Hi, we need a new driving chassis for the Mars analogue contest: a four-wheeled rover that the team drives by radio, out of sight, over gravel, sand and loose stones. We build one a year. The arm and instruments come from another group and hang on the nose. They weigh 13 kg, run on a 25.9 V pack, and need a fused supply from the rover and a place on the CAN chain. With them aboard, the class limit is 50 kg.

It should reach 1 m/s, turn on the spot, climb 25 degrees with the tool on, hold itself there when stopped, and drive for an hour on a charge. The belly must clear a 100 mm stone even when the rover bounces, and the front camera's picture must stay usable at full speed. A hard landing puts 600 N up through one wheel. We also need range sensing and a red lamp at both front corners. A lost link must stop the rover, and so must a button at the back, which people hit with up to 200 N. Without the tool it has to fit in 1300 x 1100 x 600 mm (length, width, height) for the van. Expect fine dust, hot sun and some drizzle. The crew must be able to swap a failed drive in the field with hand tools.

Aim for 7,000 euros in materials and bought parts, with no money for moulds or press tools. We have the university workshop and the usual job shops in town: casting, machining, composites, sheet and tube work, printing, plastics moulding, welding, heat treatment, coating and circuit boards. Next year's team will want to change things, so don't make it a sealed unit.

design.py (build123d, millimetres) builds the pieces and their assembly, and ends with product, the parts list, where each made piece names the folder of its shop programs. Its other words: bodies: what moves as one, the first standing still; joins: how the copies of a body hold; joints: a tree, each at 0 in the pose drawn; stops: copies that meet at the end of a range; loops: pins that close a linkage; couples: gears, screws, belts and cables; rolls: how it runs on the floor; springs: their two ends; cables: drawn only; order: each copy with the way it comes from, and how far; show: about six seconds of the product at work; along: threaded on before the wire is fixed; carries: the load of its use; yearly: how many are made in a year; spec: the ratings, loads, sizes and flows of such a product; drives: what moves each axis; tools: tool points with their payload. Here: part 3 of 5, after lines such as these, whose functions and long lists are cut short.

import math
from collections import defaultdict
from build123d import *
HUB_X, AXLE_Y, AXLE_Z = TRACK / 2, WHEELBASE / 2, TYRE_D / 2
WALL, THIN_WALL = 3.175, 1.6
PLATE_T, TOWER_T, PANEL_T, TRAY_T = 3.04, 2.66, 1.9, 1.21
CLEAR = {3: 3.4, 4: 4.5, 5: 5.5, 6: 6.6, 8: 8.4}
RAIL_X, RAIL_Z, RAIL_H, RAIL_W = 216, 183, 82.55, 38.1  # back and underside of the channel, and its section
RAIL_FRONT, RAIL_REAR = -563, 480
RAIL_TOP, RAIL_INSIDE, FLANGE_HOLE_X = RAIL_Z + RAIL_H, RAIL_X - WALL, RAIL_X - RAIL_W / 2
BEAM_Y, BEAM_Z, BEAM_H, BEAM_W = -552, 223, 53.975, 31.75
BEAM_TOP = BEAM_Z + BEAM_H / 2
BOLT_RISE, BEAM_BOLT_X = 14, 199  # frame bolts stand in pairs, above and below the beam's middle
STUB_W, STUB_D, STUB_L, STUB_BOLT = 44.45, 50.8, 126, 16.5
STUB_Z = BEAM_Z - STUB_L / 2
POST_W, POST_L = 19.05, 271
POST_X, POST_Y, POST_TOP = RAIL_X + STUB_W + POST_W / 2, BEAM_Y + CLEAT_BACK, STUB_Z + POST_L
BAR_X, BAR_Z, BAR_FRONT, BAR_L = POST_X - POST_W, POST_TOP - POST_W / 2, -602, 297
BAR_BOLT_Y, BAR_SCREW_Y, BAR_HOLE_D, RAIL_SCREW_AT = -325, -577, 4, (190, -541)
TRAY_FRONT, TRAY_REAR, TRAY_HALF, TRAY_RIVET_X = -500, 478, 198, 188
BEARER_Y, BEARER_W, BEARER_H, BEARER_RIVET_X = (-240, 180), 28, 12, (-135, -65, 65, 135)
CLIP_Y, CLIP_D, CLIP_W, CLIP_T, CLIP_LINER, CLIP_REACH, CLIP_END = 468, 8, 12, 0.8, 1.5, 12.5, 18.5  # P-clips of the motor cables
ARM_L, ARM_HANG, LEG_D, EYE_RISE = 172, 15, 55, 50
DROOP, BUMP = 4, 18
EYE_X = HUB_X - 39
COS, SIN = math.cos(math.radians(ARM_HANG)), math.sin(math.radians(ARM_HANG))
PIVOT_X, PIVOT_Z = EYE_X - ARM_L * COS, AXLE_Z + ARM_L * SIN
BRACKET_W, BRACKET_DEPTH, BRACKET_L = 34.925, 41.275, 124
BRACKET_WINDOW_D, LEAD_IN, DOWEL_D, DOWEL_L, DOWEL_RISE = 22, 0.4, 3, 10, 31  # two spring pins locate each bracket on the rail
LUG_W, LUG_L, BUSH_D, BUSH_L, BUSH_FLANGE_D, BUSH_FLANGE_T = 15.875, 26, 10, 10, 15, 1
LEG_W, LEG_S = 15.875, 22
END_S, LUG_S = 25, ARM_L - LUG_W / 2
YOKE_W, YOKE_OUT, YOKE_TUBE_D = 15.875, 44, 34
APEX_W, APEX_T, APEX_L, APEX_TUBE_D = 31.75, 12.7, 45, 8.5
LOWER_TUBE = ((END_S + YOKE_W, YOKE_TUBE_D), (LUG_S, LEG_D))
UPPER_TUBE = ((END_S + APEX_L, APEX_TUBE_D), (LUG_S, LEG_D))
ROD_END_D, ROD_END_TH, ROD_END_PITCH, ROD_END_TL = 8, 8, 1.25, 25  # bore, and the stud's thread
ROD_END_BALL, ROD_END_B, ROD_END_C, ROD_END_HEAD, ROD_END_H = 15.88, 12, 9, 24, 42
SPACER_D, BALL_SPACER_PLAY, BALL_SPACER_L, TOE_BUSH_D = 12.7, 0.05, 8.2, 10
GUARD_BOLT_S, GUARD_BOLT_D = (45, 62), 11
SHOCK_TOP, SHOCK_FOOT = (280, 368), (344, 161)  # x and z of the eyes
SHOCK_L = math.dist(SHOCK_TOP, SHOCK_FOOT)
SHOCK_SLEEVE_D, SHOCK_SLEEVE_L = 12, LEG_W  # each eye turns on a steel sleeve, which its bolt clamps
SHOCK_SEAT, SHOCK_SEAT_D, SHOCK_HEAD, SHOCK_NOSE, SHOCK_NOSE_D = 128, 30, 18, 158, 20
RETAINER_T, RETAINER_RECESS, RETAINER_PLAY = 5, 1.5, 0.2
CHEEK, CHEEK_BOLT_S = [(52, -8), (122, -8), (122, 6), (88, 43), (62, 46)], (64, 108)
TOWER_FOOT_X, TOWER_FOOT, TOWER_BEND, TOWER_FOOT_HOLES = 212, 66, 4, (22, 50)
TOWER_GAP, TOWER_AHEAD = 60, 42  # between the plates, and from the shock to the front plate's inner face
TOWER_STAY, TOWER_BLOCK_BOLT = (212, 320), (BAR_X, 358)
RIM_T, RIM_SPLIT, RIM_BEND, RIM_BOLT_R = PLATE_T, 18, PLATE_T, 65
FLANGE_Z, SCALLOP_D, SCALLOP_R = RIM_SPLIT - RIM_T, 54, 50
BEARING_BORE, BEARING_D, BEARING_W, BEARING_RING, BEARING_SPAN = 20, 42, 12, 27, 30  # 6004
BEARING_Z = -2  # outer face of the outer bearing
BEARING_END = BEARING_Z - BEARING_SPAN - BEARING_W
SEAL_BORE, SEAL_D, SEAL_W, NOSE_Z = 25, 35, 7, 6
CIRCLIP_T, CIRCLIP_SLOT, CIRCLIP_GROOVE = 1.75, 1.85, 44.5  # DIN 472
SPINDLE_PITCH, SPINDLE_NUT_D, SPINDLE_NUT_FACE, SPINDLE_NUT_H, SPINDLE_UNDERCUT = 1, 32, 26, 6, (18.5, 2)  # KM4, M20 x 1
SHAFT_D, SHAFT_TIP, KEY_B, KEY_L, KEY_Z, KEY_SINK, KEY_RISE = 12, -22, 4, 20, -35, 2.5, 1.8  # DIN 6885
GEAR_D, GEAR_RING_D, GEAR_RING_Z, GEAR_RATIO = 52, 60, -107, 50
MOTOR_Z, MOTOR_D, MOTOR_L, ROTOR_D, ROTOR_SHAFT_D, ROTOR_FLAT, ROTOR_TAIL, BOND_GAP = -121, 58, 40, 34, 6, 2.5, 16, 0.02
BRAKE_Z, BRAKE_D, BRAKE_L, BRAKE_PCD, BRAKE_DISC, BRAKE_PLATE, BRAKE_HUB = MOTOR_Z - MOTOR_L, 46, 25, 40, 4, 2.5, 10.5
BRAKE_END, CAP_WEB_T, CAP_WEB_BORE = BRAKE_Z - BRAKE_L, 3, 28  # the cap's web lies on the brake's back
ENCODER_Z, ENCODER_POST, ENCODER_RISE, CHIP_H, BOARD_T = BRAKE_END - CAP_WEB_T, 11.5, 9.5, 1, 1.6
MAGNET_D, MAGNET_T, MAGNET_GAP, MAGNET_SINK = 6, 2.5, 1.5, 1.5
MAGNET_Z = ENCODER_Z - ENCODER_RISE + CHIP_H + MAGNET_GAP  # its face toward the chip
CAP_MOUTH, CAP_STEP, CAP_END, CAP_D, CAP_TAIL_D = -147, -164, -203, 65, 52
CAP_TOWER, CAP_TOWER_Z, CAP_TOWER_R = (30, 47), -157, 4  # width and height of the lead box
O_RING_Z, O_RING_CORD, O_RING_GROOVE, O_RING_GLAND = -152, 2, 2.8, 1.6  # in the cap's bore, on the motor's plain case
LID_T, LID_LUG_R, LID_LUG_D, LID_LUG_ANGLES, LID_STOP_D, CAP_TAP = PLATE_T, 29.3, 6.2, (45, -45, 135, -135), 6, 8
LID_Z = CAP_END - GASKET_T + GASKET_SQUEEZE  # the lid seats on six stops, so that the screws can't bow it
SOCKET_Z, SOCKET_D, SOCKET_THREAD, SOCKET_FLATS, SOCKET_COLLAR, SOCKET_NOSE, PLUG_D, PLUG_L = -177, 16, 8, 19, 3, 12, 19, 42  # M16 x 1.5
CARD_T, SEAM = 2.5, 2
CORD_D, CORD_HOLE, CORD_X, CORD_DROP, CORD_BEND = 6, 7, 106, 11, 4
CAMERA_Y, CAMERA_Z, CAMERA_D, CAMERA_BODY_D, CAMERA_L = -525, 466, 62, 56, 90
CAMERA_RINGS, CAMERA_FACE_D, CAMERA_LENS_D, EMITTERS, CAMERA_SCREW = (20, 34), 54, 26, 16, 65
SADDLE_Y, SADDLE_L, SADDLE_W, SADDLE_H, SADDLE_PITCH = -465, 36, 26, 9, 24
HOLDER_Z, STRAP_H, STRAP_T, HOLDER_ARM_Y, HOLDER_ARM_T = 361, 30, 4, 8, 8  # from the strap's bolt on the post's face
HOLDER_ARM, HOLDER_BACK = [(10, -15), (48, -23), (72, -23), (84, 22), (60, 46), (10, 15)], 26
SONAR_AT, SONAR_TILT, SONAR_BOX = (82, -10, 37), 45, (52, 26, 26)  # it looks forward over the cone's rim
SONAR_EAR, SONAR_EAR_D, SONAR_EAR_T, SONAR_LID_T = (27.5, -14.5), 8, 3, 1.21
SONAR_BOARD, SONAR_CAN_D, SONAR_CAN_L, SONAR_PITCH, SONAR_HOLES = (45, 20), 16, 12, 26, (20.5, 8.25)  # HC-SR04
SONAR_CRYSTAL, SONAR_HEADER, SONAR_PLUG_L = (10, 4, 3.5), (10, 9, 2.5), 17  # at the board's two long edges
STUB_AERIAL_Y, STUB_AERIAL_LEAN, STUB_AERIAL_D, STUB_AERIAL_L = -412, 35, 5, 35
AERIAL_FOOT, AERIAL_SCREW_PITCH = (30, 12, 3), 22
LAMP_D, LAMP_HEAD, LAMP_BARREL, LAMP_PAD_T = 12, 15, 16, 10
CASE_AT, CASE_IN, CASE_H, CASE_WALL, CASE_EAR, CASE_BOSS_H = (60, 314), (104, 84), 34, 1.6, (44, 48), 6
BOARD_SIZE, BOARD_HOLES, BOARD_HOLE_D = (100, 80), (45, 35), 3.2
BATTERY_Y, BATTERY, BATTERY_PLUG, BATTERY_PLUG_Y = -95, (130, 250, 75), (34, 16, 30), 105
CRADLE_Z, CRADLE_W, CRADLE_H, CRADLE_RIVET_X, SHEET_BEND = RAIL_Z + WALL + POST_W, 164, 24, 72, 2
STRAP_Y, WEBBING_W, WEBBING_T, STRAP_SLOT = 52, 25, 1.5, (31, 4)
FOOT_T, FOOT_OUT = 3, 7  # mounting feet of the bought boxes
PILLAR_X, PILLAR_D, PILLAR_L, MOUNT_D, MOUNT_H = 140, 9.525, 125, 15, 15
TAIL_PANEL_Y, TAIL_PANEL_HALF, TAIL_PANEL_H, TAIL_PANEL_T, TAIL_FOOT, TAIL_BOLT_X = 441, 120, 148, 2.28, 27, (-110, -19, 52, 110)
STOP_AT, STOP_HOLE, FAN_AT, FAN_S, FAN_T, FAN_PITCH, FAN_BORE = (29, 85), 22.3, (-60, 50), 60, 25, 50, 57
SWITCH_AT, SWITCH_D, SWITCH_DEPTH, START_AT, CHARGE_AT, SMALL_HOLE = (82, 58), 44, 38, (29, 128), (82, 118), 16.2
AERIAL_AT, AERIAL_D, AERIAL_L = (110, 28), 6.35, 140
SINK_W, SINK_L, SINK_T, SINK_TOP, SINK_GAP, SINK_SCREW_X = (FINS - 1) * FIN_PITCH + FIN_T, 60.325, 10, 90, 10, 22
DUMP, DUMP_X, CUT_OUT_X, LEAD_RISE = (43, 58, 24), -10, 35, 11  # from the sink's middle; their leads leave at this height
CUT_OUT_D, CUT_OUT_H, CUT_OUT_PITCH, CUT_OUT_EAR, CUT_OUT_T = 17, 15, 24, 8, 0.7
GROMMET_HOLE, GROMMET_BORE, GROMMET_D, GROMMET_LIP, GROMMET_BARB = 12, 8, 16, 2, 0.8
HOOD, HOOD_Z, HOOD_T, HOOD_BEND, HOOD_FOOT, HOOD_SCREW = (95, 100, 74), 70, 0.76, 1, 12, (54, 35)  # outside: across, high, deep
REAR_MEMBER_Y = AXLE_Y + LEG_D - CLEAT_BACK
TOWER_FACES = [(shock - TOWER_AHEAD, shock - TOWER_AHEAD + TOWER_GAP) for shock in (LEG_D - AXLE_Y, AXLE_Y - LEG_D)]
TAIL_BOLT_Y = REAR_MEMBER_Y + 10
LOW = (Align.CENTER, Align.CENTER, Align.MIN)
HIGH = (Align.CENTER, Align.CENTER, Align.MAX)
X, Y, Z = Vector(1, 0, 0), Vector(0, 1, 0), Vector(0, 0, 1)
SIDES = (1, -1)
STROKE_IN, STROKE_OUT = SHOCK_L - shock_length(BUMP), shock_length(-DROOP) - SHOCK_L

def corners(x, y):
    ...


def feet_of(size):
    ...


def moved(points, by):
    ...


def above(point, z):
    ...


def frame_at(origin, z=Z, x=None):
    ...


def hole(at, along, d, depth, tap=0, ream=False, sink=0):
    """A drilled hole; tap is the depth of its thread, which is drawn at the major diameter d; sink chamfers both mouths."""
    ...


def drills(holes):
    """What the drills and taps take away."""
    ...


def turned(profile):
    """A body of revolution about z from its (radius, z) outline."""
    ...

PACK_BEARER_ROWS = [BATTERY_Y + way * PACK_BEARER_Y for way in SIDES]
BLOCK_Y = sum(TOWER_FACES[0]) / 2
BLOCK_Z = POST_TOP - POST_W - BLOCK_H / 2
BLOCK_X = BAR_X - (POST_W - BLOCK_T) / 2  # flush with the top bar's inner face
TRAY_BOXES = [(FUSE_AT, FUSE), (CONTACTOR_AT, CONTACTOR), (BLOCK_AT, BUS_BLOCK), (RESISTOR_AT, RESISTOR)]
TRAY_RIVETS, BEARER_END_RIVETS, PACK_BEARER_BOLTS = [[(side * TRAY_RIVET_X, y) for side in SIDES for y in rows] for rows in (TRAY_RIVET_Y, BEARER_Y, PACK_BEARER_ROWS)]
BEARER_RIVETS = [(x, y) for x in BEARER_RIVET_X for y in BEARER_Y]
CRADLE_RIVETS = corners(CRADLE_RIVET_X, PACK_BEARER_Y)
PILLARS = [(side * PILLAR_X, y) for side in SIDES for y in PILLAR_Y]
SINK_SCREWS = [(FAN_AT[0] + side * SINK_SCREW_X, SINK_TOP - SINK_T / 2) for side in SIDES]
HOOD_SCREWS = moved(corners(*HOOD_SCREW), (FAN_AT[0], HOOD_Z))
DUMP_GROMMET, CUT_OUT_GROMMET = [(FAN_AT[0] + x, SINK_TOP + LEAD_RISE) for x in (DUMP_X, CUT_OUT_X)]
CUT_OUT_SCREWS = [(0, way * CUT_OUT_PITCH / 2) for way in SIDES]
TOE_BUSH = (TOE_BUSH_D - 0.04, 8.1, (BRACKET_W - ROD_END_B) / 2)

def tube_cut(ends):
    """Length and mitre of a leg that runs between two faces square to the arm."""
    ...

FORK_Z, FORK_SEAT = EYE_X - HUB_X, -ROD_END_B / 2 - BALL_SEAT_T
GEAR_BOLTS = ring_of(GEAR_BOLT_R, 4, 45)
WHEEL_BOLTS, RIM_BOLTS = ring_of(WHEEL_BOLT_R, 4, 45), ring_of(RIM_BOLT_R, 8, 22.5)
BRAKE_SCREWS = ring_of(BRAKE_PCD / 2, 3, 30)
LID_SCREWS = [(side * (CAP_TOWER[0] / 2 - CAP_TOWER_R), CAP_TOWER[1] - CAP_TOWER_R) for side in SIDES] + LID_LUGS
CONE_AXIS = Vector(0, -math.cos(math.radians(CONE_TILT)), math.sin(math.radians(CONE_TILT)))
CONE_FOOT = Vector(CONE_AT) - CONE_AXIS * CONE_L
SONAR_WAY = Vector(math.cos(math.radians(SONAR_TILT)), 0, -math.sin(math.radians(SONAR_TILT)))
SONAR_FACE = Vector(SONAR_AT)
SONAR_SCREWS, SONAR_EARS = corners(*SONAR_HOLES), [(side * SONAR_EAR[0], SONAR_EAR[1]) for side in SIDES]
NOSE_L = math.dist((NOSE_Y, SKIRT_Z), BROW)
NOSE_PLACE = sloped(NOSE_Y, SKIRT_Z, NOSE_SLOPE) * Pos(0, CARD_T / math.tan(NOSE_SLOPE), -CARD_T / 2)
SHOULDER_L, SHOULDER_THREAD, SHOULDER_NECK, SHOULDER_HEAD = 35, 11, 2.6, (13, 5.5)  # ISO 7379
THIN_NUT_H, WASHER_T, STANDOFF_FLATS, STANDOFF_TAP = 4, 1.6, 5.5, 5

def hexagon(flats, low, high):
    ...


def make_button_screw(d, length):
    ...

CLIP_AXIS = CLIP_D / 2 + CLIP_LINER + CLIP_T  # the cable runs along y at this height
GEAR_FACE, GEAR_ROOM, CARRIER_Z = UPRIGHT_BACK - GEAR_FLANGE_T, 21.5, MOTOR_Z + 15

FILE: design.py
def make_motor_rotor():
    shaft, r, sun, tip = ROTOR_SHAFT_D / 2, ROTOR_D / 2, 4.5, BRAKE_Z - ROTOR_TAIL
    with BuildPart() as rotor:
        add(turned([(0, tip), (shaft, tip), (shaft, BRAKE_Z + 8.1), (r, BRAKE_Z + 8.1), (r, MOTOR_Z - 6.1), (shaft, MOTOR_Z - 6.1),
                    (shaft, MOTOR_Z + 2), (sun, MOTOR_Z + 2), (sun, CARRIER_Z - 1.5), (0, CARRIER_Z - 1.5)]))
        with Locations((ROTOR_FLAT, 0, tip)):  # the flat that drives the brake's hub
            Box(shaft, ROTOR_SHAFT_D, BRAKE_Z - tip, align=(Align.MIN, Align.CENTER, Align.MIN), mode=Mode.SUBTRACT)
    return rotor.part


def make_brake_body():
    """Coil and armature plate on three sleeves."""
    with BuildPart() as body:
        add(turned([(BRAKE_HUB / 2 + 0.5, BRAKE_Z - BRAKE_DISC), (BRAKE_D / 2 - 0.5, BRAKE_Z - BRAKE_DISC), (BRAKE_D / 2 - 0.5, BRAKE_Z - BRAKE_DISC - BRAKE_PLATE),
                    (BRAKE_D / 2, BRAKE_Z - BRAKE_DISC - BRAKE_PLATE), (BRAKE_D / 2, BRAKE_END), (BRAKE_HUB / 2 + 0.5, BRAKE_END)]))
        with Locations(*[(*p, BRAKE_Z) for p in BRAKE_SCREWS]):
            Cylinder(2.4, BRAKE_DISC, align=HIGH)
            Cylinder(1.6, BRAKE_L, align=HIGH, mode=Mode.SUBTRACT)
    return body.part


def make_brake_disc():
    r, hub = BRAKE_PCD / 2 - 3.5, BRAKE_HUB / 2
    with BuildPart() as disc:
        add(turned([(0, BRAKE_Z - 0.05), (r, BRAKE_Z - 0.05), (r, BRAKE_Z - BRAKE_DISC + 0.05), (hub, BRAKE_Z - BRAKE_DISC + 0.05), (hub, BRAKE_Z - 8), (0, BRAKE_Z - 8)]))
        with BuildSketch(Plane.XY.offset(BRAKE_Z)):
            Circle(ROTOR_SHAFT_D / 2 + BOND_GAP)
            with Locations((ROTOR_FLAT + BOND_GAP, 0)):
                Rectangle(hub, BRAKE_HUB, align=(Align.MIN, Align.CENTER), mode=Mode.SUBTRACT)
        extrude(amount=-8, mode=Mode.SUBTRACT)
    return disc.part


def make_encoder_board():
    """Its three metal posts go through the board, so that the screws bear on them."""
    with BuildPart() as board:
        with Locations((0, 0, ENCODER_Z - ENCODER_RISE)):
            Cylinder(BRAKE_D / 2, BOARD_T, align=HIGH)
            Box(5, 5, CHIP_H, align=LOW)
        with Locations(*[(*p, ENCODER_Z) for p in BRAKE_SCREWS]):
            Cylinder(2.8, ENCODER_POST, align=HIGH)
            Cylinder(1.6, ENCODER_POST, align=HIGH, mode=Mode.SUBTRACT)
    return board.part


def make_encoder_magnet():
    with BuildPart() as magnet:
        Cylinder(MAGNET_D / 2, MAGNET_T, align=LOW)
        chamfer(magnet.edges().filter_by(GeomType.CIRCLE), 0.15)
    return magnet.part

def make_o_ring():
    with BuildPart() as ring:
        Torus((MOTOR_D + O_RING_CORD) / 2, O_RING_CORD / 2)
    return ring.part


def make_motor_socket():
    with BuildPart() as socket:
        with Locations((0, 0, -SOCKET_THREAD)):
            Cylinder(SOCKET_D / 2, SOCKET_THREAD + SOCKET_NOSE, align=LOW)
        add(hexagon(SOCKET_FLATS, 0, SOCKET_COLLAR))
        with BuildSketch(Plane.XY.offset(SOCKET_NOSE)):  # the contacts' room, with its key
            Circle(SOCKET_D / 2 - 1.5)
            with Locations((SOCKET_D / 2 - 1.5, 0)):
                Rectangle(2, 2, mode=Mode.SUBTRACT)
        extrude(amount=-6, mode=Mode.SUBTRACT)
    return socket.part


def make_motor_plug():
    r, bore, low, top = PLUG_D / 2, SOCKET_D / 2, SOCKET_COLLAR + 0.5, SOCKET_COLLAR + PLUG_L
    return turned([(bore, low), (r, low), (r, 17), (bore, 18), (bore, top - 11), (r - 0.5, top - 10), (r - 0.5, top - 3), (6.5, top), (CLIP_D / 2, top),
                   (CLIP_D / 2, top - 10), (0, top - 10), (0, SOCKET_NOSE), (bore, SOCKET_NOSE)])


# ======== Bought: sensors and electrics

def make_camera_body():
    """Looks along -z; its two tapped holes lie toward -y."""
    r, slim, face = CAMERA_D / 2, CAMERA_BODY_D / 2, CAMERA_FACE_D / 2
    rings = [p for z in CAMERA_RINGS for p in ((r, z - 1.5), (r - 2, z - 1.5), (r - 2, z + 1.5), (r, z + 1.5))]
    with BuildPart() as body:
        add(turned([(0, 6), (face, 6), (face, 0), (r - 1, 0), (r, 1.5), *rings, (r, CAMERA_RINGS[1] + 4), (slim, CAMERA_RINGS[1] + 7), (slim, CAMERA_L), (0, CAMERA_L)]))
        fillet(body.edges().group_by(Axis.Z)[-1], 8)
        with Locations(frame_at((0, slim - 0.4, CAMERA_SCREW), Y)):  # the screw that locks its barrel
            add(make_button_screw(3, 2))
        add(drills([hole((0, -slim, SADDLE_Y + way * SADDLE_PITCH / 2 - CAMERA_Y), Y, 5, 11, tap=11) for way in SIDES]), mode=Mode.SUBTRACT)
    return body.part


def make_camera_face():
    r = CAMERA_LENS_D / 2
    return turned([(0, 6), (CAMERA_FACE_D / 2, 6), (CAMERA_FACE_D / 2, 4), (r, 4), (r, 0.5), (r - 3, 0.5), (r - 5, 3), (0, 2)])


def make_camera_emitters():
    with BuildPart() as ring:
        add(turned([(CAMERA_LENS_D / 2 + 0.5, 4), (CAMERA_LENS_D / 2 + 5, 4), (CAMERA_LENS_D / 2 + 5, 3), (CAMERA_LENS_D / 2 + 0.5, 2)]))
        with Locations((0, 0, 4)):
            with PolarLocations(CAMERA_LENS_D / 2 + 7.5, EMITTERS):
                Cone(1.6, 3, 3, align=HIGH)
    return ring.part


def make_sonar():
    with BuildPart() as sonar:
        with Locations((0, 0, SONAR_CAN_L)):
            Box(*SONAR_BOARD, BOARD_T, align=LOW)
            with Locations(*SONAR_SCREWS):
                Cylinder(1, BOARD_T, align=LOW, mode=Mode.SUBTRACT)
            with Locations((0, -SONAR_BOARD[1] / 2)):
                Box(*SONAR_CRYSTAL, align=(Align.CENTER, Align.MIN, Align.MAX))
            with Locations((0, SONAR_BOARD[1] / 2 - 3, BOARD_T)):
                Box(*SONAR_HEADER, align=(Align.CENTER, Align.MIN, Align.MIN))
        with GridLocations(SONAR_PITCH, 0, 2, 1):
            Cylinder(SONAR_CAN_D / 2, SONAR_CAN_L, align=LOW)
            Cylinder(SONAR_CAN_D / 2 - 1.5, 1, align=LOW, mode=Mode.SUBTRACT)
    return sonar.part


def make_lamp():
    with BuildPart() as lamp:
        Cylinder(LAMP_HEAD / 2, 9, align=LOW)
        fillet(lamp.edges().group_by(Axis.Z)[-1], 5)
        Cylinder(LAMP_D / 2, LAMP_BARREL, align=HIGH)
    return lamp.part


def make_cord():
    """Runs across inside the nose; each end goes round the front wall of a stub and is knotted to itself."""
    normal, off = NOSE_PLACE.z_axis.direction, CORD_D / 2 + 0.3
    wall, x = POST_Y - STUB_BOLT, RAIL_X + WALL + CORD_D / 2 + 1
    eye = (NOSE_PLACE * Pos(CORD_X, NOSE_L - CORD_DROP)).position
    out, down = eye + normal * (CARD_T / 2 + CORD_D), Vector(RAIL_X - 7, wall - off, RAIL_TOP + 9)
    low, high = STUB_Z - CORD_BEND, STUB_Z + STUB_L + CORD_BEND
    knot = down + (out - down).normalized() * 2 * CORD_D
    half = [eye - normal * (CARD_T / 2 + CORD_BEND), out, down, Vector(x, wall - off, RAIL_TOP), Vector(x, wall - off, low),
            Vector(x, wall + THIN_WALL + off, low), Vector(x, wall + THIN_WALL + off, high), above(knot + (4, 1.5, 0), high)]
    with BuildPart() as cord:
        with BuildLine() as path:
            FilletPolyline(*[Vector(-p.X, p.Y, p.Z) for p in half[::-1]], *half, radius=CORD_BEND)
        with BuildSketch(Plane(path.line @ 0, z_dir=path.line % 0)):
            Circle(CORD_D / 2)
        sweep()
        for side in SIDES:
            at, way = [Vector(side * v.X, v.Y, v.Z) for v in (knot, down - out)]
            with Locations(*[frame_at(at, way) * Pos(0, 0, turn * 0.42 * CORD_D) for turn in SIDES]):
                Torus(CORD_D - 0.6, CORD_D / 2)
    return cord.part


def shrouded_stud():
    return turned([(0, 0), (6.5, 0), (6.5, STUD_RISE + 6), (5, STUD_RISE + 6), (5, 1), (4, 1), (4, STUD_RISE), (0, STUD_RISE)])


def make_box(size, studs=(), fins=0):
    """A bought box on two feet, with cooling fins or terminal studs on top; each stud stands deep in an insulating shroud."""
    with BuildPart() as box:
        Box(*size, align=LOW)
        fillet(box.edges().filter_by(Axis.Z), 3)
        with BuildSketch():
            SlotCenterToCenter(size[0] + 2 * FOOT_OUT, 12)
            with Locations(*feet_of(size)):
                Circle(CLEAR[4] / 2, mode=Mode.SUBTRACT)
        extrude(amount=FOOT_T)
        for x, y in studs:
            with Locations((x, y, size[2])):
                add(shrouded_stud())
        if fins:
            with Locations((0, 0, size[2])):
                with GridLocations(size[0] / (fins + 1), 0, fins, 1):
                    Box(4, size[1], 5, align=HIGH, mode=Mode.SUBTRACT)
    return box.part


STUD_RISE = 8
FUSE_STUDS = [(28, -9), (-28, -9), (0, -9), (-28, 9), (0, 9)]  # from the pack, main, charge; logic in and out
CONTACTOR_STUDS = [(-18, 8), (18, 8), (-10, -16), (10, -16)]  # in, out, coil
BUS_STUDS = [(17 * (k - 3), y) for y in (13, -13) for k in range(7)]  # seven plus, seven minus: in, power board, four drivers, a tool
RESISTOR_STUDS, SWITCH_STUDS = [(-7.5, 0), (7.5, 0)], [(-11, 0), (11, 0)]


def make_cut_out():
    """A half-inch snap disc in its bracket, potted."""
    with BuildPart() as switch:
        Cylinder(CUT_OUT_D / 2, CUT_OUT_H, align=LOW)
        fillet(switch.edges().group_by(Axis.Z)[-1], 1)
        with BuildSketch():
            SlotCenterToCenter(CUT_OUT_PITCH, CUT_OUT_EAR, rotation=90)
            with Locations(*CUT_OUT_SCREWS):
                Circle(CLEAR[3] / 2, mode=Mode.SUBTRACT)
        extrude(amount=CUT_OUT_T)
    return switch.part


def make_grommet():
    r, bore, lip, low = GROMMET_HOLE / 2, GROMMET_BORE / 2, GROMMET_D / 2, -TAIL_PANEL_T
    return turned([(bore, GROMMET_LIP), (lip - 1, GROMMET_LIP), (lip, 0), (r, 0), (r, low), (r + GROMMET_BARB, low), (r - GROMMET_BARB, low - GROMMET_LIP),
                   (bore, low - GROMMET_LIP)])


def make_battery():
    with BuildPart() as pack:
        Box(*BATTERY, align=LOW)
        with BuildSketch(Plane((0, BATTERY_PLUG_Y, BATTERY[2]))):  # the socket's shroud
            Rectangle(BATTERY_PLUG[0] + 4, BATTERY_PLUG[1] + 4)
            add(battery_plug_section(0.1), mode=Mode.SUBTRACT)
        extrude(amount=10)
    return pack.part


def battery_plug_section(play=0):
    """Two cut corners key it."""
    with BuildSketch(mode=Mode.PRIVATE) as section:
        Rectangle(BATTERY_PLUG[0] + 2 * play, BATTERY_PLUG[1] + 2 * play)
        chamfer(section.vertices().group_by(Axis.X)[0], 4)
    return section.sketch


def make_battery_plug():
    with BuildPart() as plug:
        with BuildSketch():
            add(battery_plug_section())
        extrude(amount=BATTERY_PLUG[2])
    return plug.part


def make_battery_strap():
    low = -TRAY_T
    with BuildPart() as strap:
        with BuildSketch(Plane.XZ):
            with Locations((0, (low + BATTERY[2]) / 2)):
                RectangleRounded(BATTERY[0] + 2 * WEBBING_T, BATTERY[2] - low + 2 * WEBBING_T, WEBBING_T)
                Rectangle(BATTERY[0], BATTERY[2] - low, mode=Mode.SUBTRACT)
        extrude(amount=WEBBING_W / 2, both=True)
    return strap.part


def make_rubber_mount():
    """A stud below and a tapped hole above."""
    return turned([(0, -10), (2, -10), (2, 0), (MOUNT_D / 2, 0), (MOUNT_D / 2, MOUNT_H), (2, MOUNT_H), (2, MOUNT_H - 5), (0, MOUNT_H - 5)])


def make_standoff(length):
    with BuildPart() as standoff:
        Cylinder(0.59 * STANDOFF_FLATS, length, align=LOW)
        chamfer(standoff.edges().filter_by(GeomType.CIRCLE), 0.08 * STANDOFF_FLATS)
        with BuildSketch():
            RegularPolygon(STANDOFF_FLATS / 2, 6, major_radius=False, rotation=30)
        extrude(amount=length, mode=Mode.INTERSECT)
        with Locations((0, 0, 0), (0, 0, length - STANDOFF_TAP)):
            Cylinder(1.5, STANDOFF_TAP, align=LOW, mode=Mode.SUBTRACT)
    return standoff.part


def make_stop_button():
    with BuildPart() as button:
        add(turned([(0, -13), (11, -13), (11, 0), (14.75, 0), (14.75, 11), (9, 11), (9, 20), (20, 20), (20, 39), (0, 39)]))
        fillet(button.edges().group_by(Axis.Z)[-1], 9)
    return button.part


def make_stop_contacts():
    with BuildPart() as contacts:
        with Locations((0, 0, -13)):
            Box(29.5, 29.5, 6, align=HIGH)
            with GridLocations(10, 0, 2, 1):
                Box(9.7, 38, 34, align=HIGH)
    return contacts.part


def make_main_switch():
    """The battery's isolator, with its key."""
    with BuildPart() as switch:
        Cylinder(SWITCH_D / 2, SWITCH_DEPTH, align=HIGH)
        Cylinder(11, 14, align=LOW)
        with Locations((0, 0, 14)):
            Box(5, 20, 18, align=LOW)
        with Locations(*[frame_at((*p, -SWITCH_DEPTH), -Z) for p in SWITCH_STUDS]):
            add(shrouded_stud())
    return switch.part


START_DEPTH, CHARGE_DEPTH = 33, 19


def make_start_button():
    return turned([(0, -START_DEPTH), (5, -START_DEPTH), (5, -26), (7, -26), (7, -15), (8, -15), (8, 0), (9, 0), (9, 1), (8, 2), (6, 2), (6, 2.3), (0, 2.3)])


def make_charge_socket():
    return turned([(0, -CHARGE_DEPTH), (4, -CHARGE_DEPTH), (4, -15), (8, -15), (8, 0), (10, 0), (10, 4), (6, 4), (6, -5), (4.2, -5), (4.2, 3), (0, 3)])


def make_stub_aerial():
    """Its foot lies on z = 0, and y is up."""
    with BuildPart() as aerial:
        with BuildSketch():
            SlotOverall(*AERIAL_FOOT[:2])
            with GridLocations(AERIAL_SCREW_PITCH, 0, 2, 1):
                Circle(1.6, mode=Mode.SUBTRACT)
        extrude(amount=AERIAL_FOOT[2])
        Cylinder(5, 8, align=LOW)
        with Locations(Pos(0, 0, 4) * Rot(X=STUB_AERIAL_LEAN - 90)):
            Cylinder(STUB_AERIAL_D / 2, STUB_AERIAL_L, align=LOW)
    return aerial.part


def make_aerial():
    """A whip on a right-angle SMA bulkhead."""
    with BuildPart() as aerial:
        add(turned([(0, -10), (AERIAL_D / 2, -10), (AERIAL_D / 2, 0), (5, 0), (5, 24), (0, 24)]))
        with Locations(frame_at((0, 0, 19), Y)):
            Cone(4.5, 3, AERIAL_L, align=LOW)
    return aerial.part


def make_fan():
    with BuildPart() as fan:
        with BuildSketch():
            RectangleRounded(FAN_S, FAN_S, 4)
            with GridLocations(FAN_PITCH, FAN_PITCH, 2, 2):
                Circle(2.15, mode=Mode.SUBTRACT)
        extrude(amount=FAN_T)
        Cylinder(FAN_BORE / 2, FAN_T, align=LOW, mode=Mode.SUBTRACT)
        Cylinder(15.5, FAN_T - 0.5, align=LOW)
        with PolarLocations(22, 3):
            Box(15, 3.8, 3, align=LOW)
        with Locations((0, 0, 14)):
            with PolarLocations(21, 7):
                Box(12, 20, 1, rotation=(50, 0, 0))
    return fan.part


# ======== Where each copy stands, and how it gets there

PLACES, BODIES, JOINS, ORDER = defaultdict(list), defaultdict(list), [], []
JOINTS, LOOPS, STOPS, COUPLES, SPRINGS, DRIVES, WHEELS, CABLES = [], [], [], [], [], [], [], []
CORNERS = {"front left": (1, -1), "front right": (-1, -1), "rear left": (1, 1), "rear right": (-1, 1)}


def xyz(point):
    return [round(c, 4) for c in Vector(point)]


def new(piece, place, body="frame"):
    PLACES[piece].append(place)
    name = f"{piece}-{len(PLACES[piece])}"
    BODIES[body].append(name)
    return name


def put(steps, copies, way=None, travel=60, **words):
    """A step of assembly: the copies come from that way."""
    copies = [copies] if isinstance(copies, str) else list(copies)
    steps.append({"put": copies, **({"from": xyz(way), "travel": travel} if way else {}), **words})
    return copies[0] if len(copies) == 1 else copies


def fit(steps, piece, places, way=None, travel=60, body="frame", **words):
    return put(steps, [new(piece, at, body) for at in (places if isinstance(places, list) else [places])], way, travel, **words)


def group(steps, name):
    """The steps of what is built aside."""
    steps.append({"group": name, "steps": []})
    return steps[-1]["steps"]


def join(kind, a, *others):
    JOINS.extend([a, b, kind] for b in others)


def screw(steps, piece, heads, way, body="frame"):
    length = float(piece.split("x")[-1])
    return fit(steps, piece, [frame_at(p, way) for p in heads], way, length + 1, body)


def bolt(steps, piece, heads, way, grip, body="frame", beyond=()):
    """Screws through a stack, each with its lock nut; beyond is the rest of the nuts' way out of a corner."""
    size, length = piece.split()[-1].split("x")
    screw(steps, piece, heads, way, body)
    path = [xyz(move) for move in (way * (grip - float(length) - 1), *beyond)]
    fit(steps, f"Lock nut {size}", [frame_at(Vector(p) - way * grip, -way) for p in heads], body=body, path=path)


def rivet(steps, piece, heads, way):
    return fit(steps, piece, [frame_at(p, way) for p in heads], way, 14)


def at_height(points, z):
    return [Vector(x, y, z) for x, y in points]


def bolt_pair(x, y):
    return [Vector(x, y, BEAM_Z + up * BOLT_RISE) for up in SIDES]


def cross_member(name, piece, y, way, travel):
    steps = group(ORDER, name)
    fit(steps, piece, frame_at((0, y, BEAM_Z), X, -Z))
    fit(steps, "Cleat", [frame_at((side * RAIL_INSIDE, y + WALL, BEAM_Z), -Z * side, -X * side) for side in SIDES], Y, 40)
    bolt(steps, "Screw M6x16", [p for side in SIDES for p in bolt_pair(side * BEAM_BOLT_X, y)], -Y, 2 * WALL)
    put(ORDER, "@" + name, way, travel)


def lay_frame():
    under = RAIL_Z - TRAY_T
    fit(ORDER, "Floor tray", Pos(0, 0, RAIL_Z - TRAY_T / 2))
    rails = {side: fit(ORDER, piece, frame_at((side * RAIL_X, 0, RAIL_Z + RAIL_H / 2), Y, -Z * side), Z) for piece, side in (("Left rail", 1), ("Right rail", -1))}
    steps, middle = group(ORDER, "cradle"), CRADLE_Z - POST_W / 2
    for y in PACK_BEARER_ROWS:
        bearer = fit(steps, "Pack bearer", frame_at((0, y, middle), X, Y), Z, 20)
        sleeves_in(steps, bearer, "Post sleeve", POST_W, [((side * TRAY_RIVET_X, y, middle), Z) for side in SIDES])
    fit(steps, "Battery cradle", Pos(0, BATTERY_Y, CRADLE_Z), Z, 20)
    rivet(steps, "Cradle rivet", at_height(moved(CRADLE_RIVETS, (0, BATTERY_Y)), CRADLE_Z + TRAY_T), Z)
    put(ORDER, "@cradle", -Y, BATTERY_Y + BATTERY[1] - RAIL_FRONT)
    bolt(ORDER, "Screw M5x35", at_height(PACK_BEARER_BOLTS, under), -Z, TRAY_T + WALL + POST_W)
    rivet(ORDER, "Tray rivet", at_height(TRAY_RIVETS, under), -Z)
    fit(ORDER, "Tray bearer", [frame_at((0, y, under), -Z, X) for y in BEARER_Y], -Z, 20)
    rivet(ORDER, "Bearer end rivet", at_height(BEARER_END_RIVETS, under - TRAY_T), -Z)
    rivet(ORDER, "Bearer rivet", at_height(BEARER_RIVETS, under - TRAY_T), -Z)
    screw(ORDER, "Tapping screw 2.9x6.5", [(*RAIL_SCREW_AT, RAIL_TOP)], Z)
    cross_member("rear member", "Rear member", REAR_MEMBER_Y, Y, RAIL_REAR - REAR_MEMBER_Y + 5)
    for sx, sy in CORNERS.values():
        for d in SIDES:
            y, cleated = sy * (AXLE_Y + d * LEG_D), sy == d == 1
            bracket = fit(ORDER, "Pivot bracket", frame_at((sx * RAIL_X, y, PIVOT_Z), Z, -Y * sx), X * sx)
            pins = fit(ORDER, "Spring pin", [frame_at((sx * (RAIL_X + WALL), y, BEAM_Z + up * DOWEL_RISE), X * sx) for up in SIDES], X * sx, DOWEL_L + 1)
            join("press", bracket, *pins)
            join("press", rails[sx], *pins)
            bolt(ORDER, "Screw M6x20" if cleated else "Screw M6x16", bolt_pair(sx * (RAIL_X + WALL), y), X * sx, (3 if cleated else 2) * WALL,
                 beyond=[-X * sx * 40, Y * 50] if cleated else [-X * sx * 40, Z * 90])
    for sx, sy in CORNERS.values():
        clip = frame_at((sx * FLANGE_HOLE_X, sy * CLIP_Y, RAIL_TOP), Z, -Y * sy)
        put(ORDER, [new("Clip band", clip), new("Clip liner", clip * frame_at((0, -CLIP_W / 2, CLIP_AXIS), Y))], Z, 20)
        bolt(ORDER, "Screw M5x12", [(clip * Pos(CLIP_REACH, 0, 2 * CLIP_T)).position], Z, 2 * CLIP_T + WALL, beyond=[Y * sy * 12, -X * sx * 45])

class Corner:
    """One wheel station: its directions, its bodies and its joints."""

    def __init__(self, name):
        self.name, (self.sx, self.sy) = name, CORNERS[name]
        self.out, self.d = X * self.sx, Y * self.sy
        self.s, self.n = Z * SIN - self.out * COS, Z * COS + self.out * SIN
        self.hub = frame_at(self.point(HUB_X, 0, AXLE_Z), self.out, Y * self.sx)
        self.socket = Pos(self.on_hub(0, CAP_TOWER[1], SOCKET_Z))

    def body(self, link):
        return f"{self.name} {link}"

    def point(self, x, d, z):
        return Vector(self.sx * x, self.sy * (AXLE_Y + d), z)

    def arm(self, level, s, d=0, n=0):
        return self.point(EYE_X, d, AXLE_Z + level * EYE_RISE) + self.s * s + self.n * n

    def on_hub(self, x, y, z):
        return (self.hub * Pos(x, y, z)).position

    def hinge(self, link, on, at, axis=None, **words):
        JOINTS.append({"name": self.body(link), "type": "hinge", "on": on if on == "frame" else self.body(on), "moves": self.body(link),
                       "at": xyz(at), "axis": xyz(axis or -Y * self.sx), **words})

    def loop(self, a, b, at):
        LOOPS.append({"between": [self.body(a), self.body(b)], "at": xyz(at), "axis": xyz(Y)})

    def rod_end(self, steps, eye, along, link, pinned):
        """Screwed into a link's end, with its jam nut."""
        fit(steps, "Jam nut M8", frame_at(eye + along * END_S, -along, Y), -along, 10, self.body(link))
        place = frame_at(eye, -along, self.n)
        put(steps, [new("Rod end", place, self.body(link)), new("Rod end ball", place, pinned)], -along, ROD_END_TL + 1)

    def tube(self, steps, piece, level, ends, side, body):
        mitre = math.radians(tube_cut(ends)[1])
        across = self.d * side
        place = frame_at(self.arm(level, ends[0][0], side * ends[0][1]), self.s * math.cos(mitre) + across * math.sin(mitre),
                         across * math.cos(mitre) - self.s * math.sin(mitre))
        return fit(steps, piece, place, self.s, 20, body)

    def lugs(self, steps, level, legs, body):
        for side, leg in zip(SIDES, legs):
            lug = fit(steps, "Arm lug", frame_at(self.arm(level, ARM_L, side * LEG_D), Y, self.s), self.s, 20, body)
            join("weld", lug, leg)
            for end in SIDES:
                join("press", lug, fit(steps, "Bush", frame_at(self.arm(level, ARM_L, side * LEG_D) + Y * end * LUG_L / 2, Y * end), Y * end, BUSH_L + 1, body))

    def eye_bearing(self, steps, eye, level, body):
        """Pressed in against the eye's shoulder once the arm is welded, bored and painted; a snap ring holds it the other way."""
        centre = frame_at(self.arm(level, 0), -self.s, self.n)
        ring, _ = put(steps, [new("Eye bearing", centre, body), new("Eye bearing ball", centre, self.body("upright"))], self.d, 15)
        join("press", eye, ring)
        fit(steps, "Snap ring", frame_at(self.arm(level, 0, ROD_END_C / 2), self.d, self.s), self.d, 10, body)

    def pin(self, level, side):
        """The lower pins have their heads, which are shorter than the nuts, toward the motor's cap.
        The foremost go in from behind, since the stubs stand close ahead of them."""
        way = -self.d * side if level < 1 else self.d * side if self.sy > 0 else Y
        shoulder = self.arm(level, ARM_L, side * LEG_D) + way * (BRACKET_W / 2 - SHOULDER_L)
        beyond = [Z * 25, self.d * 160] if level == side == -self.sy == 1 else []  # from under the front tower
        fit(ORDER, "Shoulder screw", frame_at(shoulder, way), path=[xyz(move) for move in (way * (SHOULDER_L + SHOULDER_THREAD + 1), *beyond)])
        fit(ORDER, "Washer", frame_at(shoulder, -way), -way, SHOULDER_THREAD + 1)
        fit(ORDER, "Lock nut M6", frame_at(shoulder - way * WASHER_T, -way), -way, SHOULDER_THREAD + 1)

    def clamp_balls(self, *places):
        """In the upright's forks."""
        faces, body = [self.arm(level, 0, d + ROD_END_B / 2) for level, d in places], self.body("upright")
        fit(ORDER, "Ball spacer", [frame_at(p, self.d) for p in faces], self.d, 10, body)
        screw(ORDER, "Button screw M8x35", [p + self.d * BALL_SPACER_L for p in faces], self.d, body)

    def lay_lower_arm(self):
        body = self.body("lower arm")
        steps = group(ORDER, body)
        yoke = fit(steps, "Lower yoke", frame_at(self.arm(-1, END_S + YOKE_W / 2), self.d, self.s), body=body)
        leg = fit(steps, "Shock leg", frame_at(self.arm(-1, 0, -LEG_D), self.s, Y), -self.d, 20, body)
        tube = self.tube(steps, "Lower tube", -1, LOWER_TUBE, 1, body)
        eye = fit(steps, "Lower eye", frame_at(self.arm(-1, 0), self.d, self.s), -self.s, 20, body)
        join("weld", yoke, leg, tube, eye)
        self.lugs(steps, -1, (tube, leg), body)
        self.eye_bearing(steps, eye, -1, body)
        for side in SIDES:
            place = frame_at(self.arm(-1, 0, side * (LEG_W + PLATE_T) / 2 - LEG_D), self.s.cross(self.n), self.s)
            fit(steps, "Shock cheek", place, self.n, 30, body)
        bolt(steps, "Button screw M5x30", [self.arm(-1, s, LEG_W / 2 + PLATE_T - LEG_D) for s in CHEEK_BOLT_S], self.d, LEG_W + 2 * PLATE_T, body)
        put(ORDER, "@" + body, self.out)
        for side in SIDES:
            self.pin(-1, side)
        self.hinge("lower arm", "frame", self.arm(-1, ARM_L), range=[-DROOP, BUMP])

    def lay_toe_link(self):
        """Toe is set by half turns of the outer rod end, 0.65 degrees each, with its pin drawn."""
        body = self.body("toe link")
        steps = group(ORDER, body)
        outer, inner = self.arm(0, 0, LEG_D), self.arm(0, ARM_L, LEG_D)
        fit(steps, "Toe link", frame_at(outer + self.s * END_S, self.s, Y), body=body)
        self.rod_end(steps, outer, self.s, "toe link", self.body("upright"))
        self.rod_end(steps, inner, -self.s, "toe link", "frame")
        put(ORDER, "@" + body, self.out)
        for side in SIDES:
            fit(ORDER, "Toe bush", frame_at(inner + Y * side * ROD_END_B / 2, Y * side), Y * side, TOE_BUSH[2] + 1)
        self.pin(0, 1)
        self.hinge("toe link", "frame", inner, range=[-DROOP, BUMP])
        self.loop("toe link", "upright", outer)

    def lay_upper_arm(self):
        body = self.body("upper arm")
        steps = group(ORDER, body)
        apex = fit(steps, "Upper apex", frame_at(self.arm(1, 0), self.s, self.d), body=body)
        tubes = [self.tube(steps, "Upper tube", 1, UPPER_TUBE, side, body) for side in SIDES]
        eye = fit(steps, "Upper eye", frame_at(self.arm(1, 0), self.d, self.s), -self.s, 20, body)
        join("weld", apex, *tubes, eye)  # TIG; the eye all round, with 3 mm fillets fore and aft and the steps above and below filled
        self.lugs(steps, 1, tubes, body)
        self.eye_bearing(steps, eye, 1, body)
        guard_place = frame_at(self.arm(1, 0, 0, (APEX_T + PANEL_T) / 2), self.s.cross(self.d), self.s)
        fit(steps, "Front guard" if self.sy < 0 else "Rear guard", guard_place, self.n, 20, body)
        screw(steps, "Button screw M5x12", [self.arm(1, s, GUARD_BOLT_D, APEX_T / 2 + PANEL_T) for s in GUARD_BOLT_S], self.n, body)
        put(ORDER, "@" + body, path=[xyz(Z * 26), xyz(self.d * 130), xyz(Z * 160)])
        for side in SIDES:
            self.pin(1, side)
        self.clamp_balls((1, 0))
        fit(ORDER, "Motor plug", self.socket, body=self.body("upright"), path=[xyz(Z * 55), xyz(self.out * 150)])
        self.hinge("upper arm", "frame", self.arm(1, ARM_L), range=[-DROOP, BUMP])
        self.loop("upper arm", "upright", self.arm(1, 0))

    def lay_shock(self):
        foot, top = [self.point(x, -LEG_D, z) for x, z in (SHOCK_FOOT, SHOCK_TOP)]
        axis = (top - foot).normalized()
        across, rod_body, tube_body = Y.cross(axis), self.body("shock rod"), self.body("shock body")
        place = frame_at(foot, axis, across)
        steps = group(ORDER, self.body("shock"))
        tube, rod, buffer = new("Damper body", place, tube_body), new("Damper rod", place, rod_body), new("Damper buffer", place, rod_body)
        sleeves = [new("Damper sleeve", frame_at(p - Y * SHOCK_SLEEVE_L / 2, Y), body) for p, body in ((foot, self.body("lower arm")), (top, "frame"))]
        put(steps, [new("Damper foot", place, tube_body), tube, rod, buffer, *sleeves])
        spring = fit(steps, "Spring", place * Pos(0, 0, SHOCK_SEAT), axis, SHOCK_L - SHOCK_SEAT + 15, rod_body)
        fit(steps, "Spring retainer", place * Pos(0, 0, SHOCK_L - SHOCK_HEAD), body=rod_body,
            path=[xyz(-axis * (RETAINER_RECESS + 0.1)), xyz(-across * SHOCK_SEAT_D)])
        put(ORDER, "@" + self.body("shock"), self.out)
        bolt(ORDER, "Button screw M8x35", [foot + self.d * (LEG_W / 2 + PLATE_T)], self.d, LEG_W + 2 * PLATE_T, self.body("lower arm"))
        front = top - Y * TOWER_AHEAD
        fit(ORDER, "Long shock spacer", frame_at(front, Y), Z, 40)
        fit(ORDER, "Short shock spacer", frame_at(front + Y * TOWER_GAP, -Y), Z, 40)
        bolt(ORDER, "Screw M8x80", [front - Y * TOWER_T], -Y, TOWER_GAP + 2 * TOWER_T)
        self.hinge("shock rod", "frame", top, range=[-2, 2])
        JOINTS.append({"name": tube_body, "type": "slide", "on": rod_body, "moves": tube_body, "at": xyz(foot), "axis": xyz(axis), "range": [-STROKE_OUT, STROKE_IN]})
        self.loop("shock body", "lower arm", foot)
        for joint, low, high in ((self.body("lower arm"), -DROOP, BUMP), (tube_body, -STROKE_OUT, STROKE_IN)):
            STOPS.extend([{"joint": joint, "at": high, "between": [tube, buffer]}, {"joint": joint, "at": low, "between": [tube, rod]}])
        SPRINGS.append({"copy": spring, "from": [tube_body, xyz(foot + axis * SHOCK_SEAT)], "to": [rod_body, xyz(top - axis * SHOCK_HEAD)]})

    def lay_drive(self):
        still, turning, fast = self.body("upright"), self.body("wheel"), self.body("rotor")
        out, hub = self.out, self.hub
        steps = group(ORDER, self.body("drive"))

        def bearing(z):
            put(steps, [new("Bearing outer ring", hub * Pos(0, 0, z), still), new("Bearing inner ring", hub * Pos(0, 0, z), turning)], -out)

        upright = fit(steps, "Upright", frame_at(hub.position, out, self.d), body=still)
        for level, d, way in ((1, 0, Z), (-1, 0, -Z), (0, LEG_D, -out)):  # bonded in, so that they stay while the links go in
            join("glue", upright, fit(steps, "Ball seat", frame_at(self.arm(level, 0, d + FORK_SEAT), self.d), way, 25, still))
        bearing(BEARING_Z - BEARING_W)
        fit(steps, "Outer bearing spacer", hub * Pos(0, 0, BEARING_END + BEARING_W), -out, body=still)
        fit(steps, "Inner bearing spacer", hub * Pos(0, 0, BEARING_END + BEARING_W), -out, body=turning)
        bearing(BEARING_END)
        fit(steps, "Circlip", hub * Pos(0, 0, BEARING_END - CIRCLIP_T), -out, 15, still)
        join("press", upright, fit(steps, "Oil seal", hub * Pos(0, 0, NOSE_Z) * Rot(X=180), out, 10, still))
        fit(steps, "Spindle", hub, out, body=turning)
        fit(steps, "Spindle nut", hub * Pos(0, 0, BEARING_END - SPINDLE_NUT_H), -out, 15, turning)

        motor = group(steps, self.body("gear motor"))
        output, stator, rotor = new("Gearbox output", hub, turning), new("Motor stator", hub, still), new("Motor rotor", hub, fast)
        put(motor, [new("Gearbox case", hub, still), output, stator, rotor])
        keyway = hub * frame_at((SHAFT_D / 2 - KEY_SINK, 0, KEY_Z), X, Z)
        fit(motor, "Key", keyway, Y * self.sx, 10, turning)
        put(steps, "@" + self.body("gear motor"), -out, 40)
        screw(steps, "Screw M5x16", [self.on_hub(*p, GEAR_FACE) for p in GEAR_BOLTS], -out, still)
        disc = new("Brake disc", hub, fast)
        put(steps, [new("Brake body", hub, still), disc], -out, 30)
        join("glue", rotor, disc)  # retaining compound keeps the hub in its place along the shaft
        carrier = fit(steps, "Magnet carrier", hub, -out, 25, fast)
        join("glue", carrier, rotor, fit(steps, "Encoder magnet", hub * Pos(0, 0, MAGNET_Z), -out, 10, fast))
        cap = group(steps, self.body("cap"))
        fit(cap, "Motor cap", hub, body=still)
        fit(cap, "O-ring", hub * Pos(0, 0, O_RING_Z), out, 10, still)
        put(steps, "@" + self.body("cap"), -out, 55)
        fit(steps, "Encoder", hub, -out, 20, still)
        screw(steps, "Screw M3x45", [self.on_hub(*p, ENCODER_Z - ENCODER_POST) for p in BRAKE_SCREWS], -out, still)
        fit(steps, "Motor socket", self.socket, Z, SOCKET_THREAD + 1, still)  # the leads are joined to it through the open end
        fit(steps, "Cap gasket", hub * Pos(0, 0, (CAP_END + LID_Z) / 2), -out, 10, still)
        fit(steps, "Cap lid", hub * Pos(0, 0, LID_Z - LID_T / 2), -out, 10, still)
        screw(steps, "Button screw M3x10", [self.on_hub(*p, LID_Z - LID_T) for p in LID_SCREWS], -out, still)
        put(ORDER, "@" + self.body("drive"), path=[xyz(out * 30), xyz(Z * 10), xyz(out * 180)])
        self.clamp_balls((-1, 0), (0, LEG_D))
        self.hinge("upright", "lower arm", self.arm(-1, 0), range=[-BUMP, DROOP])
        self.hinge("wheel", "upright", hub.position, X)
        self.hinge("rotor", "upright", hub.position, X)
        COUPLES.append({"follows": fast, "drive": turning, "ratio": GEAR_RATIO, "between": [rotor, output], "unit": True})
        DRIVES.append({"joint": turning, "by": [stator, rotor], "rated": 15, "peak": 25, "speed": 420, "brake": True})

    def lay_wheel(self):
        body, out, hub = self.body("wheel"), self.out, self.hub
        steps = group(ORDER, body)
        tyre = new("Tyre", hub, body)
        put(steps, [tyre, new("Inner tube", hub, body)])
        join("clamp", tyre, fit(steps, "Inner rim", hub * frame_at((0, 0, FLANGE_Z), -Z, Y), -out, 70, body),
             fit(steps, "Outer rim", hub * Pos(0, 0, RIM_SPLIT + RIM_T), out, 40, body))
        bolt(steps, "Screw M5x16", [self.on_hub(*p, RIM_SPLIT + RIM_T) for p in RIM_BOLTS], out, 2 * RIM_T, body)
        put(ORDER, "@" + body, out, 80)
        screw(ORDER, "Screw M8x16", [self.on_hub(*p, RIM_SPLIT + RIM_T) for p in WHEEL_BOLTS], out, body)
        plug = fit(ORDER, "Hub plug", hub * Pos(0, 0, FLANGE_Z), out, 20, body)
        join("press", plug, plug.replace("Hub plug", "Spindle"))
        WHEELS.append([body, tyre])


def case_place(sx, sy):
    return frame_at((sx * CASE_AT[0], sy * CASE_AT[1], RAIL_Z), Z, Y * sy)


def screw_down(steps, piece, at, size, z, sheet):
    fit(steps, piece, Pos(*at, z), Z, 90)
    bolt(steps, "Screw M4x12", at_height(moved(feet_of(size), at), z + FOOT_T), Z, FOOT_T + sheet)


BATTERY_PLACE = Pos(0, BATTERY_Y, CRADLE_Z + TRAY_T)


def lay_tray_electrics():
    for name, (sx, sy) in CORNERS.items():
        place, steps = case_place(sx, sy), group(ORDER, name + " driver")
        case = fit(steps, "Driver case", place)
        bosses = [(place * Pos(*p, CASE_WALL + CASE_BOSS_H)).position for p in corners(*BOARD_HOLES)]
        join("press", case, *fit(steps, "Insert M3", [Pos(p) for p in bosses], Z, 10))  # knurled, and melted in
        fit(steps, "Driver board", place * Pos(0, 0, CASE_WALL + CASE_BOSS_H), Z, 40)
        screw(steps, "Screw M3x6", [p + Z * BOARD_T for p in bosses], Z)
        fit(steps, "Driver lid", place * Pos(0, 0, CASE_H), Z, 20)
        put(ORDER, f"@{name} driver", Z, 90)
        bolt(ORDER, "Screw M4x45", [(place * Pos(*p, -TRAY_T)).position for p in corners(*CASE_EAR)], -Z, CASE_H + CASE_WALL + TRAY_T)
    for piece, (at, size) in zip(("Fuse block", "Contactor", "Bus block", "Precharge resistor"), TRAY_BOXES):
        screw_down(ORDER, piece, at, size, RAIL_Z, TRAY_T)
    battery, _ = put(ORDER, [new("Battery", BATTERY_PLACE), new("Battery plug", BATTERY_PLACE * Pos(0, BATTERY_PLUG_Y, BATTERY[2]))], Z, 90)
    for strap in fit(ORDER, "Battery strap", [BATTERY_PLACE * Pos(0, way * STRAP_Y) for way in SIDES], in_place="tied"):
        join("tie", strap, battery)


def on_panel(at, depth=0):
    """A point of the tail panel; depth counts forward from its outer face."""
    return Vector(at[0], TAIL_PANEL_Y - depth, BEAM_TOP + at[1])


def on_sink(x, y=0, z=0):
    """A point over the middle of the heat sink's top face."""
    return on_panel((FAN_AT[0] + x, SINK_TOP + z), -SINK_GAP - SINK_L / 2 - y)


def lay_dump(panel):
    fit(panel, "Grommet", [frame_at(on_panel(at), Y) for at in (DUMP_GROMMET, CUT_OUT_GROMMET)], Y, 10)
    steps = group(panel, "heat sink")
    fit(steps, "Heat sink", frame_at(on_sink(0), -Z, X))
    fit(steps, "Dump resistor", Pos(on_sink(DUMP_X)), Z, 10)
    screw(steps, "Screw M4x8", [on_sink(*p, FOOT_T) for p in moved(feet_of(DUMP), (DUMP_X, 0))], Z)
    fit(steps, "Thermal cut-out", Pos(on_sink(CUT_OUT_X)), Z, 10)
    screw(steps, "Screw M3x6", [on_sink(*p, CUT_OUT_T) for p in moved(CUT_OUT_SCREWS, (CUT_OUT_X, 0))], Z)
    fit(panel, "Sink spacer", [frame_at(on_panel(at), Y) for at in SINK_SCREWS], Y, 10)
    put(panel, "@heat sink", Y, 20)
    screw(panel, "Screw M4x20", [on_panel(at, TAIL_PANEL_T) for at in SINK_SCREWS], -Y)
    fit(panel, "Sink hood", frame_at(on_panel((FAN_AT[0], HOOD_Z), -HOOD[2]), -Y, X), Y, HOOD[2] + 5)
    bolt(panel, "Screw M4x12", [on_panel(at, -HOOD_T) for at in HOOD_SCREWS], Y, HOOD_T + TAIL_PANEL_T)


def lay_tail_panel():
    steps = group(ORDER, "tail panel")
    fit(steps, "Tail panel", frame_at(on_panel((0, 0)), -Y, X))
    for piece, its_nut, at, depth in (("Stop button", "Stop button nut", STOP_AT, 13), ("Start button", "Start button nut", START_AT, START_DEPTH),
                                      ("Charge socket", "Socket nut", CHARGE_AT, CHARGE_DEPTH), ("Aerial", "Aerial nut", AERIAL_AT, 10)):
        fit(steps, piece, frame_at(on_panel(at), Y, -X), Y, depth + 2)
        fit(steps, its_nut, frame_at(on_panel(at, TAIL_PANEL_T), -Y, X), -Y, depth + 2)
    fit(steps, "Stop contacts", frame_at(on_panel(STOP_AT), Y, X), -Y, 20)
    fit(steps, "Main switch", frame_at(on_panel(SWITCH_AT, TAIL_PANEL_T), Y, X), -Y, 35)
    fit(steps, "Stop button nut", frame_at(on_panel(SWITCH_AT), Y, X), Y, 35)
    fit(steps, "Fan", frame_at(on_panel(FAN_AT, TAIL_PANEL_T), -Y, X), -Y, 30)
    bolt(steps, "Screw M4x35", [on_panel(p) for p in moved(corners(FAN_PITCH / 2, FAN_PITCH / 2), FAN_AT)], Y, TAIL_PANEL_T + FAN_T)
    lay_dump(steps)
    put(ORDER, "@tail panel", Z, 40)
    bolt(ORDER, "Screw M5x16", [(x, TAIL_BOLT_Y, BEAM_TOP + TAIL_PANEL_T) for x in TAIL_BOLT_X], Z, TAIL_PANEL_T + WALL, beyond=[Y * 40])


def lay_towers():
    for end, faces in zip(("front", "rear"), TOWER_FACES):
        steps = group(ORDER, end + " tower")
        fit(steps, "Tower plate", frame_at((0, faces[0], RAIL_TOP), -Y, X))
        stays = [Vector(side * TOWER_STAY[0], faces[0], TOWER_STAY[1]) for side in SIDES]
        fit(steps, "Tower stay", [frame_at(p, Y) for p in stays], Y, 10)
        if end == "front":
            fit(steps, "Tower block", [frame_at((side * BLOCK_X, BLOCK_Y, BLOCK_Z), Y * side, Z) for side in SIDES], Y, 10)
            stays += [Vector(side * BAR_X, faces[0], TOWER_BLOCK_BOLT[1]) for side in SIDES]
        fit(steps, "Tower plate", frame_at((0, faces[1], RAIL_TOP), Y, -X), Y, 10)
        bolt(steps, "Screw M6x80", [p - Y * TOWER_T for p in stays], -Y, TOWER_GAP + 2 * TOWER_T)
        if end == "rear":
            fit(steps, "Deck pillar", [Pos(p) for p in at_height(PILLARS, RAIL_TOP + TOWER_T)], Z, 10)
            screw(steps, "Screw M4x12", at_height(PILLARS, RAIL_TOP), -Z)
        put(ORDER, f"@{end} tower", Z, 160)
        for side in SIDES:
            feet = [(side * FLANGE_HOLE_X, face + way * (TOWER_T + f)) for face, way in zip(faces, (-1, 1)) for f in TOWER_FOOT_HOLES]
            bolt(ORDER, "Screw M6x16", at_height(feet, RAIL_TOP + TOWER_T), Z, TOWER_T + WALL, beyond=[-X * side * 45])


def sleeves_in(steps, tube, piece, width, places):
    """Each is pushed through the near wall at a (middle, way) of the tube, and held by retaining compound."""
    for middle, way in places:
        join("glue", tube, fit(steps, piece, frame_at(Vector(middle) + way * width / 2, -way), way, width + 1))


def lay_stub(name, piece, side, y):
    steps, out, x = group(ORDER, name), X * side, side * (RAIL_X + STUB_W / 2)
    stub = fit(steps, piece, frame_at((x, y - STUB_BOLT + STUB_D / 2, BEAM_Z - side * STUB_L / 2), Z * side, out))
    sleeves_in(steps, stub, "Stub sleeve", STUB_W, [(p, -out) for p in bolt_pair(x, y)])
    put(ORDER, "@" + name, -Z, STUB_L)


def lay_post(name, side):
    steps, out, x = group(ORDER, name), X * side, side * POST_X
    post = fit(steps, "Post", frame_at((x, POST_Y, STUB_Z), Z, out))
    sleeves_in(steps, post, "Post sleeve", POST_W, [(p, -out) for p in bolt_pair(x, POST_Y) + [(x, POST_Y, BAR_Z)]] + [((x, POST_Y, HOLDER_Z), -Y * side)])
    put(ORDER, "@" + name, -Y)


def holder_point(side, p):
    return Vector(side * (POST_X + p.X), POST_Y - POST_W / 2 + p.Y, HOLDER_Z + p.Z)


def lay_sensors(side):
    name = "Left" if side > 0 else "Right"
    steps, origin = group(ORDER, name.lower() + " sensors"), holder_point(side, Vector())
    fit(steps, name + " sensor holder", Pos(origin))
    sonar = frame_at(holder_point(side, SONAR_FACE), Y, Vector(SONAR_WAY.X, 0, side * SONAR_WAY.Z))
    fit(steps, "Sonar", sonar, Y, 25)
    screw(steps, "Tapping screw 1.7x6", [(sonar * Pos(*p, SONAR_CAN_L + BOARD_T)).position for p in SONAR_SCREWS], Y)
    fit(steps, "Sonar lid", sonar * Pos(0, 0, SONAR_BOX[2] + SONAR_LID_T / 2), Y, 10)
    screw(steps, "Tapping screw 2.9x6.5", [(sonar * Pos(*p, SONAR_BOX[2] - SONAR_EAR_T)).position for p in SONAR_EARS], -Y)
    cone = frame_at(holder_point(side, CONE_FOOT), CONE_AXIS, X)
    fit(steps, "Lamp cone", cone, -Y, 60)
    fit(steps, "Lamp", cone * Pos(0, 0, 2), CONE_AXIS, 60)
    fit(steps, "Panel nut", cone * Pos(0, 0, -LAMP_PAD_T) * Rot(X=180), -CONE_AXIS, 10)
    put(ORDER, f"@{name.lower()} sensors", X * side, 40)
    bolt(ORDER, "Screw M5x40", [origin - Y * STRAP_T], -Y, STRAP_T + HOLDER_BACK)


STUB_AERIAL_AT = Vector(-BAR_X - POST_W / 2, STUB_AERIAL_Y, BAR_Z)
